# Double nut ball screw, 50 x 10

**Who needs it and why**
- Builders of machine tools, for feed axes. A motor turns the shaft, and the nut pair drives the carriage.
- Linear scales measure these axes, so freedom from backlash matters more than a perfect lead.

**Volume and price**
- 3,000 a year; a middle-priced product.

**Must fit**
- ISO 3408: nominal 50, lead 10, right hand, one start.
- DIN 69051-5 form B: body 75 g6; flange 110 across, 16 thick, 85 across flats; eight 11 mm holes on a 93 circle, at 15 and 45 degrees each side of the line parallel to the flats.
- Carriage bore 75 H7, up to 60 deep. The nut pair enters from the flange side.
- One M8 x 1 port for a DIN 71412 grease nipple serves the whole nut pair.
- The machine builder turns the shaft's journals, up to 40 across.

**Size**
- Nut pair up to 190 long, shaft up to 450.
- Stroke 200 or more on the shaft as delivered, before journals are cut.
- Up to 10 kg, for one fitter to lift.

**Duty**
- Working thrust 10 kN either way, without backlash.
- Rare peaks of 45 kN leave no dents in the races.
- Drive torque up to 22 Nm at 10 kN.
- Rapid traverse 12 m/min.
- Life 100 million turns at 10 kN.
- Lead to grade 7 of ISO 3408.
- Play from wear can be taken up on the machine, without new nuts.

**Environment**
- -10 to 60 °C, with grease, coolant mist and chips that get past the machine's covers.

**Shop and suppliers**
- A general precision shop: turning, milling, gear cutting, presswork, welding, round and flat grinding, heat treatment. It has no thread grinder or thread roller, and cuts nothing after hardening. Moulders, foundries, forges, sintering firms and bearing suppliers are within reach.

**Design reasoning**

## What the thrust asks of the balls

At 12 m/min and 10 mm a turn the shaft runs at 1,200 rpm. Thrust of 10 kN takes 10,000 × 0.010 / (2π × 0.9) = 17.7 Nm at an assumed 90% efficiency, so about 4 Nm is left for the drag of the preload.

I choose 6.35 mm balls on a 50.8 circle. Turns 10 mm apart then leave 3.65 between neighbouring balls for the ridge of the groove. The groove is a gothic arch of radius 3.3, or 0.52 of the ball, and touches at about 45 degrees.

A closed loop of one turn holds 25 balls, of which about 21 carry load. Five loops a nut give 105. At the 45 kN peak each ball carries 45,000 / (105 × 0.707) = 606 N. Four loops would raise the load on each ball by a quarter and last 77 million turns, short of the 100 million asked. A sixth would add 11.7 to each nut and take the pair from 188 to 211, over the limit. Five it is.

## Getting the balls back inside a 75 mm body

The balls could return through a lengthwise hole in the nut's wall, with a cap at each end. But the groove's root lies at radius 28.6 and the body ends at 37.5. A 6.6 hole in those 8.9 mm leaves only 1.15 of steel on either side.

So each loop gets its own deflector, set in a slot through the wall. It lifts the ball 3.1, over the shaft's crest, and drops it one lead back. On that path the ball clears the crest by 0.2 or more. At 1,200 rpm the balls arrive at about 1.6 m/s, half the shaft's surface speed, so the rise is spread over 25 degrees each side of the middle. The 6.6 channel gives a ball 0.25 of play, and the loop keeps about 6 mm free, just under one ball.

The slots are 10 wide, 27 long and slanted 35 degrees. In one row they could only be whole leads apart. At 10 they would run into each other (10 × cos 35° = 8.2, against a width of 10), and at 20 each nut would grow by 33. Turned by 90 degrees from one to the next, they would sit 12.5 apart and take the pair to 195, over the limit. Turned by 60, they sit 11.7 apart.

## Taking out the backlash

A spring between the nuts would hold its force as parts wear. Set at 5 kN, it gives way once the thrust towards it passes 5 kN, half of what the brief asks. Set above 10 kN, it loads the balls that hard all the time.

A rigid spacer is better. Each nut alone has 0.04 of play. The spacer is ground 0.053 over its nominal 10: 0.04 takes up the play, and 0.013 squeezes balls and races to an estimated 5 kN. Ball contacts stiffen with load, so the unloaded nut lifts off at 5 × 2^1.5 = 14 kN.

For wear, the plain nut must turn a little. Two pins in its face reach into slots of the spacer, and M6 screws bear on each pin from both sides. The pins can move 2 mm each way at radius 33, which is 3.5 degrees, or 0.1 along the screw. Two dowels tie the spacer to the flanged nut. The flanged nut's body is 76 long, so the screws lie beyond the 60 mm carriage bore, within reach of a key.

At 45 kN towards the flange the shaft tries to turn the plain nut with 80 Nm. Over the 66 pin circle that is 1.2 kN a pin, or 62 N/mm² of shear in a 5 mm dowel.

## Hard races without a thread grinder

Quenching followed by thread grinding gives the best lead, but the shop cannot grind threads. A race cut first and then quenched would keep its distortion. So shaft and nuts are nitriding steel 31CrMoV9. The groove is the last cut, made in stress-relieved steel. Nitriding to about 0.6 deep hardens it at a heat that leaves its form, and a polish follows. Graded balls and the individually ground spacer take up the remaining spread in size.

This asks for a groove that runs out at both ends, and for threads and pin holes kept soft. The pin circle of 66 leaves 1.9 of wall to the groove's root, and as much to the plain nut's outside.

The shaft is solid bar, since the mass limit allows it. Stroke and nuts need 388, and the end chamfers 5 more; 400 leaves a margin of 7.

## Keeping grease in and chips out

An acetal wiper, 7 thick, lies in a recess at each outer end. Its helical rib follows the shaft's groove at a gap of 0.1. Acetal shrinks more than steel: at -10 °C about 0.07 of that gap is gone, so one below 0.07 would rub. At 60 °C the ring outgrows its recess slightly, and a slit takes that up. Two M4 screws stand in pockets and stop it turning, without squeezing it onto the shaft.

Grease enters at the flange's rim, between two bolt holes, and runs through a 3 mm duct into the bore. From there the 0.8 gap round the shaft and the empty groove turns lead it to both nuts.

## How the other pieces are made

The spacer is C45, turned, milled and ground on its faces. At 30,000 a year the deflectors, with their S-shaped channels, suit metal injection moulding; the channel opens along the pull. The wipers, 6,000 a year, are injection moulded.

Bought: 250 balls, four 5 x 16 dowels, four M6 x 10 and four M4 x 6 set screws, and a port plug.

## Order of assembly

1. Press two dowels into each nut.
2. Bond the deflectors in from the bore, then lay the balls in grease behind a sleeve.
3. Press the spacer onto the flanged nut's dowels. Bring up the plain nut, with its pins in the slots.
4. Wind the shaft through; it pushes the sleeve out.
5. Set the preload by drag torque and lock the screws.
6. Wind on the wipers, fit their screws, grease, and plug the port.

## Check against the brief

- Mating sizes: met. The screw is 50 x 10, right hand, with one start. The body is 74.98, within the 74.971 to 74.990 of g6, the spacer and plain nut 74.8. The flange is 110 across, 16 thick and 85 across flats, with eight 11 mm holes on a 93 circle, at 15 and 45 degrees.
- Nut pair up to 190: met, 188. Shaft up to 450: met, 400.
- Stroke 200: met, 207 with both wipers on the full crest. Journals cut from this length shorten it.
- Mass up to 10 kg: met, 9.1.
- Journals up to 40: met. The hard skin ends near 43 across, but the first cut must go through it.
- No backlash at 10 kN: to be tested; lift-off is estimated at 14 kN.
- Peaks of 45 kN: to be tested. The estimate is 2,620 N/mm² at 64 kN, with the contact just inside the groove's rounded edge.
- Torque up to 22 Nm: to be tested; 17.7 plus about 1.6 of drag.
- 12 m/min: to be tested.
- Life: to be tested. Ground races with four loops of these balls would rate about 53 kN, and with five 53 × (5/4)^0.86 = 64 kN. With the preload, the loaded nut carries about 11.2 kN. The usual factor of 0.9 for lead grade 7 leaves (0.9 × 64/11.2)³ = 136 million turns, where four loops would leave (0.9 × 53/11.2)³ = 77 million. But these races are not ground, and how much of the margin they use up is for the test to show.
- Lead grade 7: to be tested. Do not expect a ground screw's lead.
- Wear taken up on the machine: met, up to 0.1 of adjustment; beyond that, a thicker spacer.
- One grease port: met, M8 x 1, with a way through the bore to both nuts. Temperature: to be tested, for the epoxy and the wipers. A centred wiper keeps a gap of 0.03 at -10 °C, but its recess lets it lie 0.1 or more off centre, where it can rub lightly.
- Chips and mist: to be tested. The wipers are not pressed on the shaft, so fine mist can pass. If coolant turns up in the grease, they need a lip that touches the shaft.
- Price: not costed.

Two weak spots remain. Under far heavier loads, the core beneath the thin nitrided skin reaches its limit before a deep-hardened race would. And the screw does not lock itself, so an upright axis needs a brake.

design.py (build123d, millimetres) builds the pieces and their assembly, and ends with product, the parts list, where each made piece names the folder of its shop programs. Its other words: bodies: what moves as one, the first standing still; joins: how the copies of a body hold; joints: a tree, each at 0 in the pose drawn; order: each copy with the way it comes from, and how far; show: about six seconds of the product at work; stands: false if it is held, hung or bolted down; mounted: what a wall, door or bench holds; comes_out: pulls right out; part_of: the larger machine; carries: the load of its use; yearly: how many are made in a year; spec: the ratings, loads, sizes and flows of such a product.

FILE: design.py
"""Double nut ball screw 50 x 10, right hand, with internal deflectors.

The pieces are built about the z axis, which lies along x in the product.
"""
from math import atan, cos, degrees, hypot, pi, radians, sin, tan

from build123d import *


# Shaft and ball track, ISO 3408
SHAFT_D, SHAFT_L, LEAD = 50, 400, 10
SHAFT_OUT = 153  # from the flange's seat to the shaft's end behind it
SHAFT_CHAMFER, MARK_D = 2.5, 2
CENTRE_D = 6  # 60 degree centre hole in the far end
BALL_D, BALL_CIRCLE, LOOP_BALLS = 6.35, 50.8, 25
GROOVE_R, CONTACT_ANGLE = 3.3, 45  # gothic arch
PLAY = 0.04  # of one nut along the shaft, set by the grade of its balls
# The races are not quenched and thread ground, but cut last in stress-relieved steel, nitrided and polished
SHOULDER_R, SHOULDER_RISE = 0.9, 0.05  # the groove's rounded edges begin at 71 degrees, and would run out this far beyond the land
LEAD_ANGLE = degrees(atan(LEAD / (pi * BALL_CIRCLE)))
LAND = (BALL_CIRCLE - SHAFT_D) / 2  # from a ball's centre to the shaft's crest, and to the nut's bore
ARCH = (GROOVE_R - BALL_D / 2) * sin(radians(CONTACT_ANGLE))  # a flank's centre lies off the ball's, radially
ARCH_SIDE = ARCH - PLAY / 4  # and sideways

# Nuts and spacer
NUT_D = 74.98  # DIN 69051-5 locating diameter, 75 g6
PLAIN_D = 74.8  # spacer and plain nut pass freely through the housing's 75 H7
NUT_BORE = BALL_CIRCLE + 2 * LAND
FLANGED_L, SPACER_T, PLAIN_L = 76, 10, 86
SQUEEZE = 0.013  # of balls, nuts and shaft under 5 kN of preload, which lifts off at 14 kN of thrust
PRELOAD = PLAY + SQUEEZE  # the spacer is ground this much too thick for its pair of nuts; the lock screws trim it
BAND_D, BAND_L = 74.3, 14.5  # lead-in at the plain nut's end
RELIEF_D, RELIEF_W, RELIEF_RAMP, RELIEF_R = 74, 2.5, 1, 0.5  # for the grinding wheel, at the seat
CHAMFER, EDGE = 1, 0.4

# Flange, DIN 69051-5 form B
FLANGE_D, FLANGE_T, FLATS = 110, 16, 85
BOLT_D, BOLT_CIRCLE, BOLT_STEP = 11, 93, 30
PORT_D, PORT_PITCH, PORT_DEPTH = 8, 1, 10  # M8 x 1 for a DIN 71412 grease nipple
PORT_ANGLE, PORT_Z, PORT_DRILL_DEPTH, DUCT_D = 30, 6, 13, 3
PLUG_L = 8  # DIN 906

# Ball return: loops of balls, each with a slot and a deflector, turned by a sixth of a turn from one to the next
LOOPS, LOOP_TURN = 5, 60
LOOP_STEP = LEAD * (1 + LOOP_TURN / 360)
SLOT_W, SLOT_L, SLOT_SLANT = 10, 27, 35
FLANGED_SLOT_Z, FLANGED_SLOT_ANGLE, PLAIN_SLOT_Z = -16.5, 152, -19  # each nut's first slot
DEFLECTOR_TOP, FACET_W, FACET_SLOPE, DIMPLE_D = 34, 5.5, 18, 1.2
DEFLECTOR_FOOT, DRAFT = 22, 0.5
DEFLECTOR_PLAY = 0.15  # filled with epoxy, which holds the deflector and seals its slot
CHANNEL_W, CHANNEL_DRAFT = 6.6, 1.5
LIFT, LIFT_ANGLE, LIFT_FULLNESS, CROSS_ANGLE = 3.1, 25, 1.25, 20  # a ball's way over the crest
WING_ROOT, WING_TIP = 3.5, 8  # two wings lie along the nut's empty groove, and hold the channel in line with it

# Preload lock: set screws in the spacer turn the plain nut by its pins, and clamp them
PIN_D, PIN_L, PIN_IN, PIN_CIRCLE = 5, 16, 6.5, 66  # ISO 8734, hardened
PIN_OVER = 0.01  # m6, a light press fit in the reamed holes of nuts and spacer
PIN_HOLE_DEPTH, PIN_DRILL_D, PIN_DRILL_DEPTH = 7, 4.8, 7.5
PIN_SLOT_W, PIN_SLOT_L = 5.5, 9  # 3.5 degrees, or 0.1 along the screw, each way
LOCK_D, LOCK_L = 6, 10  # ISO 4026
LOCK_CIRCLE, NOTCH_W, NOTCH_FLOOR = 63, 6.5, 12

# Wipers: each lies on the floor of its recess; the tips of two set screws stand in closed pockets, and need not press
RECESS_D, WIPER_D = 61, 60.8
RECESS_DEPTH, RECESS_R, WIPER_CHAMFER = 7, 0.4, 0.5
WIPER_GAP = 0.1  # to the shaft's crest, shoulders and groove alike
WIPER_T, WIPER_BORE = RECESS_DEPTH, SHAFT_D + 2 * WIPER_GAP
NICK_W, NICK_DEPTH = 0.6, 0.5
SLIT_W, SLIT_DRAFT = 2, 7  # at the back; it closes to 0.3 at the face
WIPER_WALL, WIPER_LIP, WIPER_FACE, WIPER_FILLET = 2.5, 1.2, 2.5, 0.6  # hollow from behind
POCKET_D, POCKET_DEPTH, WEB_W = 4.1, 1.5, 3  # drilled; a web across the hollow backs each pocket
GRUB_D = 4  # ISO 4026
GRUB_L = 6


def polar(r, angle, z=0):
    return Vector(r * cos(radians(angle)), r * sin(radians(angle)), z)


def radial(r, angle, z):
    """A place whose z axis points away from the screw's."""
    return Plane(polar(r, angle, z), x_dir=(0, 0, 1), z_dir=polar(1, angle)).location


def groove_angle(z):
    """The angle at which the ball groove passes z, counted from the flange's seat."""
    return (FLANGED_SLOT_ANGLE + 180 + 360 * (z - FLANGED_SLOT_Z) / LEAD) % 360


def loop_places(z, angle):
    return [Pos(0, 0, z - i * LOOP_STEP) * Rot(0, 0, angle - i * LOOP_TURN) for i in range(LOOPS)]


def ball_path(angle):
    """A ball's centre, so many degrees from the middle of the deflector, where it rises and steps back a lead."""
    rise = cos(radians(90 * min(abs(angle) / LIFT_ANGLE, 1) ** LIFT_FULLNESS)) ** 2
    cross = sin(radians(90 * max(-1, min(angle / CROSS_ANGLE, 1))))
    return polar(BALL_CIRCLE / 2 + LIFT * rise, angle, LEAD * (angle / 360 - cross / 2))


SPACER_Z = -FLANGED_L - SPACER_T
PLAIN_ANGLE = groove_angle(SPACER_Z + PLAIN_SLOT_Z + LEAD / 2)  # so that both nuts' grooves are in step
FLANGED_LOOPS = loop_places(FLANGED_SLOT_Z, FLANGED_SLOT_ANGLE)
PLAIN_LOOPS = loop_places(PLAIN_SLOT_Z, 0)
BOLTS = [polar(BOLT_CIRCLE / 2, side + (i - 1.5) * BOLT_STEP) for side in (0, 180) for i in range(4)]
DOWELS = [polar(PIN_CIRCLE / 2, side, -FLANGED_L) for side in (0, 180)]
DOWEL_HOLES = [polar(PIN_CIRCLE / 2, side - PLAIN_ANGLE) for side in (0, 180)]
PINS = [polar(PIN_CIRCLE / 2, side) for side in (90, 270)]
FLANGED_WIPER_Z, PLAIN_WIPER_Z = FLANGE_T - WIPER_T / 2, SPACER_Z - PLAIN_L + WIPER_T / 2
FLANGED_GRUBS = [radial(FLATS / 2, side, FLANGED_WIPER_Z) for side in (90, 270)]
PLAIN_GRUBS = [radial(BAND_D / 2, side, WIPER_T / 2 - PLAIN_L) for side in (0, 180)]
POCKET_ANGLES = [side + angle for side in (0, 180)  # wound home, a wiper brings one pair under the screws of either nut
                 for angle in (90 - groove_angle(FLANGED_WIPER_Z), groove_angle(PLAIN_WIPER_Z) - PLAIN_ANGLE)]
POCKETS = [radial(WIPER_D / 2, angle, 0) for angle in POCKET_ANGLES]
PORT = radial(FLANGE_D / 2, PORT_ANGLE, PORT_Z)


def one_turn(section):
    """A section square to the helix (x is the radius), swept from half a turn before the x axis to half a turn after."""
    with BuildPart() as turn:
        with BuildLine():
            Helix(LEAD, LEAD, BALL_CIRCLE / 2)
        with BuildSketch(Plane.XZ.rotated((LEAD_ANGLE, 0, 0))):
            add(section)
        sweep(is_frenet=True)
    return Pos(0, 0, -LEAD / 2) * Rot(0, 0, 180) * turn.part


def groove(inward, gap=0):
    """One turn of the gothic arch with its rounded edges: inward for the shaft, outward for a nut; less a gap, a wiper's rib."""
    with BuildSketch() as section:
        for side, mode in (1, Mode.ADD), (-1, Mode.INTERSECT):
            with Locations((-ARCH, side * ARCH_SIDE)):
                Circle(GROOVE_R - gap, mode=mode)
        split(bisect_by=Plane.YZ)
        with Locations((LAND - SHOULDER_RISE - gap, 0)):
            Rectangle(1, LEAD - 0.5, align=(Align.MAX, Align.CENTER))
        fillet(section.vertices().group_by(Axis.X)[1].sort_by_distance((0, 0, 0))[:2], SHOULDER_R + gap)
    return one_turn(Pos(BALL_CIRCLE / 2, 0) * Rot(0, 0, 180 if inward else 0) * section.sketch)


def ball_track(loops):
    """What a nut loses to its groove, turn by turn, and to its slanted slots."""
    turn = groove(inward=False)
    with BuildPart() as slot:
        with BuildSketch(Plane.YZ):
            SlotOverall(SLOT_L, SLOT_W, rotation=-SLOT_SLANT)
        extrude(amount=NUT_D)
    return [loops[0] * Pos(0, 0, (i + 0.5) * LEAD) * turn for i in range(-7, 3)], [at * slot.part for at in loops]


def slot_mouths(nut, d):
    """The edges in which the slots break through a nut's barrel."""
    return [edge for edge in nut.edges() if edge.geom_type not in (GeomType.LINE, GeomType.CIRCLE)
            and abs(hypot(edge.center().X, edge.center().Y) - d / 2) < 0.01]


def deflector_outline():
    with BuildPart() as outline:
        with BuildSketch(Plane.YZ.offset(DEFLECTOR_FOOT)):
            SlotOverall(SLOT_L - DEFLECTOR_PLAY, SLOT_W - DEFLECTOR_PLAY, rotation=-SLOT_SLANT)
        extrude(amount=DEFLECTOR_TOP - DEFLECTOR_FOOT, taper=DRAFT)
    return outline.part


def channel():
    """The deflector's S-shaped channel: an arch over the balls' path, open toward the shaft."""
    r, skirt = CHANNEL_W / 2, LIFT + 1
    flare = r + skirt * tan(radians(CHANNEL_DRAFT))
    with BuildSketch() as arch:
        with BuildLine():
            CenterArc((0, 0), r, 0, 180)
            Polyline((-r, 0), (-flare, -skirt), (flare, -skirt), (r, 0))
        make_face()
    with BuildPart() as passage:
        for angle in range(-36, 37, 4):
            ahead = ball_path(angle + 0.1) - ball_path(angle - 0.1)
            with BuildSketch(Plane(ball_path(angle), x_dir=Vector(1, 0, 0).cross(ahead), z_dir=ahead)):
                add(arch.sketch)
        loft()
    return passage.part


def deflector_wing():
    """A bar of a ball's section that follows the groove, from within the deflector out through its side."""
    turn = one_turn(Pos(BALL_CIRCLE / 2, 0) * Circle(BALL_D / 2))
    with BuildPart() as wing:
        with BuildSketch(Plane.YZ.offset(DEFLECTOR_FOOT)):
            with Locations((-WING_ROOT, 0)):
                Rectangle(WING_ROOT + WING_TIP, LEAD, align=Align.MIN)
        extrude(amount=DEFLECTOR_TOP - DEFLECTOR_FOOT, taper=DRAFT)
        add(Pos(0, 0, LEAD / 2) * turn, mode=Mode.INTERSECT)
    return wing.part


def wiper_slit():
    with BuildPart() as slit:
        with BuildSketch(Plane.XY.offset(-WIPER_T / 2)):
            with Locations((-BALL_CIRCLE / 2, 0)):
                Rectangle(2 * WIPER_T, SLIT_W)
        extrude(amount=WIPER_T, taper=SLIT_DRAFT)
    return slit.part


def make_shaft():
    turn = groove(inward=True)
    with BuildPart() as shaft:
        with BuildSketch(Plane.XZ) as section:
            Polygon((0, MARK_D / 2), (MARK_D / 2, 0), (SHAFT_D / 2, 0), (SHAFT_D / 2, SHAFT_L), (CENTRE_D / 2, SHAFT_L),
                    (0, SHAFT_L - CENTRE_D / 2 / tan(radians(30))), align=None)
            chamfer(section.vertices().group_by(Axis.X)[-1], SHAFT_CHAMFER)
        revolve(axis=Axis.Z)
        for z in range(0, SHAFT_L + 1, LEAD):
            add(Pos(0, 0, z) * turn, mode=Mode.SUBTRACT)
    return shaft.part


def make_flanged_nut():
    (turns, slots), floor = ball_track(FLANGED_LOOPS), FLANGE_T - RECESS_DEPTH
    with BuildPart() as nut:
        with BuildSketch(Plane.XZ) as section:
            Polygon((NUT_BORE / 2, -FLANGED_L), (NUT_D / 2 - EDGE, -FLANGED_L), (NUT_D / 2, EDGE - FLANGED_L),
                    (NUT_D / 2, -RELIEF_W), (RELIEF_D / 2, RELIEF_RAMP - RELIEF_W), (RELIEF_D / 2, 0),
                    (FLANGE_D / 2, 0), (FLANGE_D / 2, FLANGE_T), (RECESS_D / 2, FLANGE_T), (RECESS_D / 2, floor),
                    (NUT_BORE / 2, floor), align=None)
            chamfer(section.vertices().group_by(Axis.X)[-1], CHAMFER)
            fillet(section.vertices().sort_by_distance((RELIEF_D / 2, 0))[0], RELIEF_R)
            fillet(section.vertices().sort_by_distance((RECESS_D / 2, floor))[0], RECESS_R)
            chamfer(section.vertices().sort_by_distance((RECESS_D / 2, FLANGE_T))[0], EDGE)
        revolve(axis=Axis.Z)
        Box(2 * FLANGE_D, FLATS, 3 * FLANGED_L, mode=Mode.INTERSECT)
        add(slots, mode=Mode.SUBTRACT)
        chamfer(slot_mouths(nut, NUT_D), EDGE)
        for turn in turns:
            add(turn, mode=Mode.SUBTRACT)
        for face in Pos(0, 0, FLANGE_T), Rot(180, 0, 0):
            with Locations(face), Locations(*BOLTS):
                CounterSinkHole(BOLT_D / 2, BOLT_D / 2 + EDGE, FLANGE_T, 90)
        with Locations(*DOWELS), Locations(Rot(180, 0, 0)):
            CounterSinkHole(PIN_D / 2, PIN_D / 2 + EDGE, PIN_HOLE_DEPTH, 90)
            Hole(PIN_DRILL_D / 2, PIN_DRILL_DEPTH)
        with Locations(*FLANGED_GRUBS):
            CounterSinkHole(GRUB_D / 2, GRUB_D / 2 + EDGE, (FLATS - NUT_BORE) / 2, 90)
        with Locations(PORT):
            Hole(PORT_D / 2, PORT_DEPTH)
            Hole((PORT_D - PORT_PITCH) / 2, PORT_DRILL_DEPTH)
            Hole(DUCT_D / 2, FLANGE_D / 2)
    return nut.part


def make_plain_nut():
    (turns, slots), floor = ball_track(PLAIN_LOOPS), RECESS_DEPTH - PLAIN_L
    with BuildPart() as nut:
        with BuildSketch(Plane.XZ) as section:
            Polygon((NUT_BORE / 2, 0), (NUT_BORE / 2, floor), (RECESS_D / 2, floor), (RECESS_D / 2, -PLAIN_L),
                    (PLAIN_D / 2, -PLAIN_L), (PLAIN_D / 2, -EDGE), (PLAIN_D / 2 - EDGE, 0), align=None)
            fillet(section.vertices().sort_by_distance((RECESS_D / 2, floor))[0], RECESS_R)
            chamfer(section.vertices().sort_by_distance((RECESS_D / 2, -PLAIN_L))[0], EDGE)
        revolve(axis=Axis.Z)
        add(slots, mode=Mode.SUBTRACT)
        chamfer(slot_mouths(nut, PLAIN_D), EDGE)
        with BuildSketch(Plane.XZ):  # the band
            Polygon((BAND_D / 2 - CHAMFER, -PLAIN_L), (NUT_D, -PLAIN_L), (NUT_D, BAND_L - PLAIN_L),
                    (BAND_D / 2, BAND_L - PLAIN_L), (BAND_D / 2, CHAMFER - PLAIN_L), align=None)
        revolve(axis=Axis.Z, mode=Mode.SUBTRACT)
        for turn in turns:
            add(turn, mode=Mode.SUBTRACT)
        with Locations(*PINS):
            CounterSinkHole(PIN_D / 2, PIN_D / 2 + EDGE, PIN_HOLE_DEPTH, 90)
            Hole(PIN_DRILL_D / 2, PIN_DRILL_DEPTH)
        with Locations(*PLAIN_GRUBS):
            CounterSinkHole(GRUB_D / 2, GRUB_D / 2 + EDGE, (BAND_D - NUT_BORE) / 2, 90)
    return nut.part


def make_spacer():
    with BuildPart() as spacer:
        with BuildSketch():
            Circle(PLAIN_D / 2)
            Circle(NUT_BORE / 2, mode=Mode.SUBTRACT)
        extrude(amount=SPACER_T + PRELOAD)
        chamfer(spacer.edges().filter_by(GeomType.CIRCLE).sort_by(SortBy.RADIUS)[-2:], EDGE)
        with Locations(*DOWEL_HOLES):
            Hole(PIN_D / 2)
        with BuildSketch():
            with Locations(*PINS):
                SlotOverall(PIN_SLOT_L, PIN_SLOT_W)
        extrude(amount=SPACER_T + PRELOAD, mode=Mode.SUBTRACT)
        with BuildSketch(Plane.YZ):  # two tapped chord holes
            with Locations((0, SPACER_T / 2)), GridLocations(LOCK_CIRCLE, 0, 2, 1):
                Circle(LOCK_D / 2)
        extrude(amount=NUT_D, both=True, mode=Mode.SUBTRACT)
        for side in 1, -1:  # notches give them a flat to start on
            with BuildSketch(Plane.YZ.offset(side * NOTCH_FLOOR)):
                with Locations((0, SPACER_T / 2)), GridLocations(LOCK_CIRCLE + NOTCH_W, 0, 2, 1):
                    SlotCenterToCenter(NOTCH_W, NOTCH_W)
            extrude(amount=side * NUT_D, mode=Mode.SUBTRACT)
    return spacer.part


def make_deflector():
    outline, passage, wing = deflector_outline(), channel(), deflector_wing()
    drop = (SLOT_L - FACET_W) / 2 * tan(radians(FACET_SLOPE))
    with BuildPart() as deflector:
        add(outline)
        with BuildSketch():  # three facets on its back
            Polygon((0, 0), (0, SLOT_L / 2), (DEFLECTOR_TOP - drop, SLOT_L / 2), (DEFLECTOR_TOP, FACET_W / 2),
                    (DEFLECTOR_TOP, 0), align=None)
            mirror(about=Plane.XZ)
        extrude(amount=SLOT_L, both=True, mode=Mode.INTERSECT)
        add([wing, Rot(180, 0, 0) * wing])
        Cylinder(NUT_BORE / 2, 2 * SLOT_L, rotation=(0, 0, 180), mode=Mode.SUBTRACT)
        add(passage, mode=Mode.SUBTRACT)
        with Locations((DEFLECTOR_TOP, 0, 0)):
            Sphere(DIMPLE_D / 2, mode=Mode.SUBTRACT)
    return deflector.part


def make_wiper(pockets=POCKETS):
    """Its face is toward +z; its helical rib passes the middle on the x axis, opposite the slit."""
    rib, slit, back = groove(inward=True, gap=WIPER_GAP), wiper_slit(), Plane.XY.offset(-WIPER_T / 2)
    with BuildPart() as wiper:
        Cone(WIPER_D / 2, WIPER_D / 2 - WIPER_T * tan(radians(DRAFT)), WIPER_T)
        chamfer(wiper.edges().sort_by(Axis.Z)[0], WIPER_CHAMFER)
        Hole(WIPER_BORE / 2)
        add(rib)
        Box(2 * WIPER_D, 2 * WIPER_D, WIPER_T, mode=Mode.INTERSECT)
        with BuildSketch(back):
            Circle(WIPER_D / 2 - WIPER_WALL)
            Circle(WIPER_BORE / 2 + WIPER_LIP, mode=Mode.SUBTRACT)
        extrude(amount=WIPER_T - WIPER_FACE, taper=DRAFT, mode=Mode.SUBTRACT)
        fillet(wiper.edges(Select.LAST).group_by(Axis.Z)[-1], WIPER_FILLET)
        with BuildSketch(back):
            with Locations(*[Rot(0, 0, angle) * Pos(WIPER_BORE / 2 + WIPER_LIP / 2, 0) for angle in POCKET_ANGLES]):
                Rectangle(WIPER_WALL, WEB_W, align=(Align.MIN, Align.CENTER))
        extrude(amount=WIPER_T - WIPER_FACE / 2, taper=-DRAFT)
        add(slit, mode=Mode.SUBTRACT)
        for at in pockets:
            with Locations(at):
                Hole(POCKET_D / 2, POCKET_DEPTH)
        with BuildSketch(Plane.XY.offset(WIPER_T / 2)):  # a nick at each of the other quarters
            with PolarLocations(SHAFT_D / 2, 3, -90, 270):
                Rectangle(WIPER_D / 4, NICK_W)
        extrude(amount=-NICK_DEPTH, mode=Mode.SUBTRACT)
    return wiper.part


def make_ball():
    with BuildPart() as ball:
        Sphere(BALL_D / 2)
    return ball.part


def make_pin():
    with BuildPart() as pin:
        with BuildSketch():
            Circle((PIN_D + PIN_OVER) / 2)
        extrude(amount=PIN_L)
        chamfer(pin.edges().filter_by(GeomType.CIRCLE), PIN_D / 10)
    return pin.part


def make_set_screw(d, length):
    with BuildPart() as screw:
        with BuildSketch():
            Circle(d / 2)
        extrude(amount=-length)
        chamfer(screw.edges().sort_by(Axis.Z)[0], d / 10)
        with BuildSketch():
            RegularPolygon(d / 4, 6, major_radius=False)
        extrude(amount=-0.4 * length, mode=Mode.SUBTRACT)
    return screw.part


# Where the pieces sit
SEAT = Plane.YZ.location * Pos(0, FLATS / 2, 0)
PLAIN = SEAT * Pos(0, 0, SPACER_Z - PRELOAD) * Rot(0, 0, PLAIN_ANGLE)  # the face between spacer and plain nut
ALL_LOOPS = [SEAT * at for at in FLANGED_LOOPS] + [PLAIN * at for at in PLAIN_LOOPS]
# The preload sets the shaft midway between the nuts' grooves, and the two sets of balls against opposite flanks
BALL_LOOPS = [at * Pos(0, 0, PRELOAD / 4 * (-1 if i < LOOPS else 1)) for i, at in enumerate(ALL_LOOPS)]
LOOP = Edge.make_spline([ball_path((angle + 180) % 360 - 180) for angle in range(0, 360, 2)], periodic=True)
BALLS = sorted((LOOP @ (i / LOOP_BALLS) for i in range(LOOP_BALLS)), key=lambda centre: -centre.X)
LOCKS = [PLAIN * Pos(0, y * LOCK_CIRCLE / 2) * radial(PIN_D / 2 + LOCK_L, side, SPACER_T / 2)
         for y in (1, -1) for side in (0, 180)]
GRUB_TOP = WIPER_D / 2 - POCKET_DEPTH + GRUB_L
GRUBS = [SEAT * at * Pos(0, 0, GRUB_TOP - FLATS / 2) for at in FLANGED_GRUBS]
GRUBS += [PLAIN * at * Pos(0, 0, GRUB_TOP - BAND_D / 2) for at in PLAIN_GRUBS]
STROKE = FLANGE_T - SHAFT_OUT, SHAFT_L - SHAFT_OUT + SPACER_Z - PLAIN_L  # until a shaft end is flush with a wiper


def on_groove(z):
    return SEAT * Pos(0, 0, z) * Rot(0, 0, groove_angle(z))


if __name__ == "__main__":
    deflector, wiper, ball, pin = make_deflector(), make_wiper(), make_ball(), make_pin()
    lock, grub = make_set_screw(LOCK_D, LOCK_L), make_set_screw(GRUB_D, GRUB_L)
    assembly = Compound(children=[
        SEAT * make_flanged_nut(),  # Flanged nut-1
        PLAIN * make_spacer(),  # Spacer-1
        PLAIN * make_plain_nut(),  # Plain nut-1
        on_groove(SHAFT_OUT - SHAFT_L) * Pos(0, 0, -PRELOAD / 2) * make_shaft(),  # Shaft-1
        *[at * deflector for at in ALL_LOOPS],  # Deflector
        *[at * Pos(centre) * ball for at in BALL_LOOPS for centre in BALLS],  # Ball
        *[SEAT * Pos(at) * Pos(0, 0, PIN_IN - PIN_L) * pin for at in DOWELS],  # Pin
        *[PLAIN * Pos(at) * Pos(0, 0, -PIN_IN) * pin for at in PINS],  # Pin
        *[at * lock for at in LOCKS],  # Preload screw
        on_groove(FLANGED_WIPER_Z) * wiper,  # Wiper-1
        on_groove(PLAIN_WIPER_Z) * Pos(0, 0, -PRELOAD) * Rot(180, 0, 0) * wiper,  # Wiper-2
        *[at * grub for at in GRUBS],  # Wiper screw
        SEAT * PORT * Pos(0, 0, -EDGE) * make_set_screw(PORT_D, PLUG_L),  # Port plug-1
    ])


def way(place, *direction):
    """A direction at a place, in the product's frame."""
    return (place * Pos(*direction)).position - place.position


def fill(loops, side):
    """Deflectors go in through the nut's bore, and are bonded with their wings pressed home; grease then holds the balls."""
    out = [side * 100, 0, 0]
    return [{"put": [f"Deflector-{n + 1}"], "path": [way(ALL_LOOPS[n], -14, 0, 0), out]} for n in loops] + [
        {"put": [f"Ball-{n * LOOP_BALLS + i + 1}"], "path": [way(ALL_LOOPS[n], -at.X / 3, -at.Y / 3, 0), out]}
        for n in loops for i, at in enumerate(BALLS)]


def screw_in(name, places):
    return [{"put": [f"{name}-{i + 1}"], "from": way(at, 0, 0, 1), "travel": 25} for i, at in enumerate(places)]


def wind_on(copy, side, travel):
    return {"put": [copy], "from": [side, 0, 0], "travel": travel, "lead": LEAD, "at": SEAT.position}


product = {
    "name": "Double nut ball screw 50 x 10",
    "yearly": 3000,
    "part_of": "machine tool feed axis",
    "stands": False,
    "mounted": ["Flanged nut-1"],
    "pieces": {
        "Shaft": {"folder": "shaft", "material": "nitriding steel 31CrMoV9", "finish": "polished steel"},
        "Flanged nut": {"folder": "flanged_nut", "material": "nitriding steel 31CrMoV9", "finish": "steel"},
        "Plain nut": {"folder": "plain_nut", "material": "nitriding steel 31CrMoV9", "finish": "steel"},
        "Spacer": {"folder": "spacer", "material": "steel C45", "finish": "steel"},
        "Deflector": {"folder": "deflector", "material": "alloy steel 42CrMo4", "finish": "steel"},
        "Wiper": {"folder": "wiper", "material": "acetal (POM)", "finish": "#e6e6c8 plastic"},
        "Ball": {"bought": f"BALL {BALL_D}"},
        "Pin": {"bought": f"hardened dowel pin ISO 8734 {PIN_D}x{PIN_L}", "material": "hardened steel", "finish": "steel", "grams": 2.4},
        # The set screws go in with a medium threadlocker, which is not listed as a join
        "Preload screw": {"bought": f"ISO4026 M{LOCK_D}x{LOCK_L}", "finish": "blackened steel"},
        "Wiper screw": {"bought": f"ISO4026 M{GRUB_D}x{GRUB_L}", "finish": "blackened steel"},
        "Port plug": {"bought": "socket plug DIN 906 M8x1", "material": "steel", "finish": "steel", "grams": 3, "threads": [
            {"male": True, "d": PORT_D, "pitch": PORT_PITCH, "from": [0, 0, 0], "to": [0, 0, -PLUG_L]}]},
    },
    "bodies": {"nut": [], "shaft": ["Shaft-1"]},
    "joins": [*[[pin, piece, "press"] for pin in ("Pin-1", "Pin-2") for piece in ("Flanged nut-1", "Spacer-1")],
              ["Pin-3", "Plain nut-1", "press"], ["Pin-4", "Plain nut-1", "press"],
              *[[f"Deflector-{n + 1}", "Flanged nut-1" if n < LOOPS else "Plain nut-1", "glue"] for n in range(2 * LOOPS)]],
    "joints": [{"name": "feed", "type": "screw", "on": "nut", "moves": "shaft", "at": SEAT.position, "axis": [1, 0, 0],
                "pitch": LEAD, "range": [360 * mm / LEAD for mm in STROKE], "comes_out": True}],
    # A sleeve keeps the balls in until the shaft pushes it out; it is a tool and is not drawn
    "order": [
        {"put": ["Flanged nut-1"]},
        {"put": ["Pin-1", "Pin-2"], "from": [-1, 0, 0], "travel": 15},
        *fill(range(LOOPS), 1),
        {"put": ["Spacer-1"], "from": [-1, 0, 0], "travel": 15},
        {"group": "plain", "steps": [
            {"put": ["Plain nut-1"]},
            {"put": ["Pin-3", "Pin-4"], "from": [1, 0, 0], "travel": 15},
            *fill(range(LOOPS, 2 * LOOPS), -1)]},
        {"put": ["@plain"], "from": [-1, 0, 0], "travel": 15},
        wind_on("Shaft-1", -1, 330),
        *screw_in("Preload screw", LOCKS),
        wind_on("Wiper-1", 1, 150),
        wind_on("Wiper-2", -1, 110),
        *screw_in("Wiper screw", GRUBS),
        *screw_in("Port plug", [SEAT * PORT]),
    ],
    "show": [{"move": {"feed": 5 * 360}, "seconds": 1.5}, {"move": {"feed": -7 * 360}, "seconds": 3},
             {"move": {"feed": 0}, "seconds": 2}],
    "carries": [{"on": ["Shaft-1"], "newtons": 10000, "way": [1, 0, 0]}],  # working thrust
    "spec": {
        "size": [SHAFT_L, FLANGE_D, FLATS],
        "grams": 9100,
        "mates": [["Flanged nut-1", face] for face in ("ball nut 50", f"PCD {BOLT_CIRCLE}", f"M{PORT_D}x{PORT_PITCH}")],
        # The dynamic rating of this size: 2620 N/mm2 under 105 balls, whose contacts reach to 70 degrees
        "loads": [{"on": "Shaft-1", "newtons": 64300, "way": [1, 0, 0], "at": [SHAFT_OUT, 0, FLATS / 2]}],
    },
}
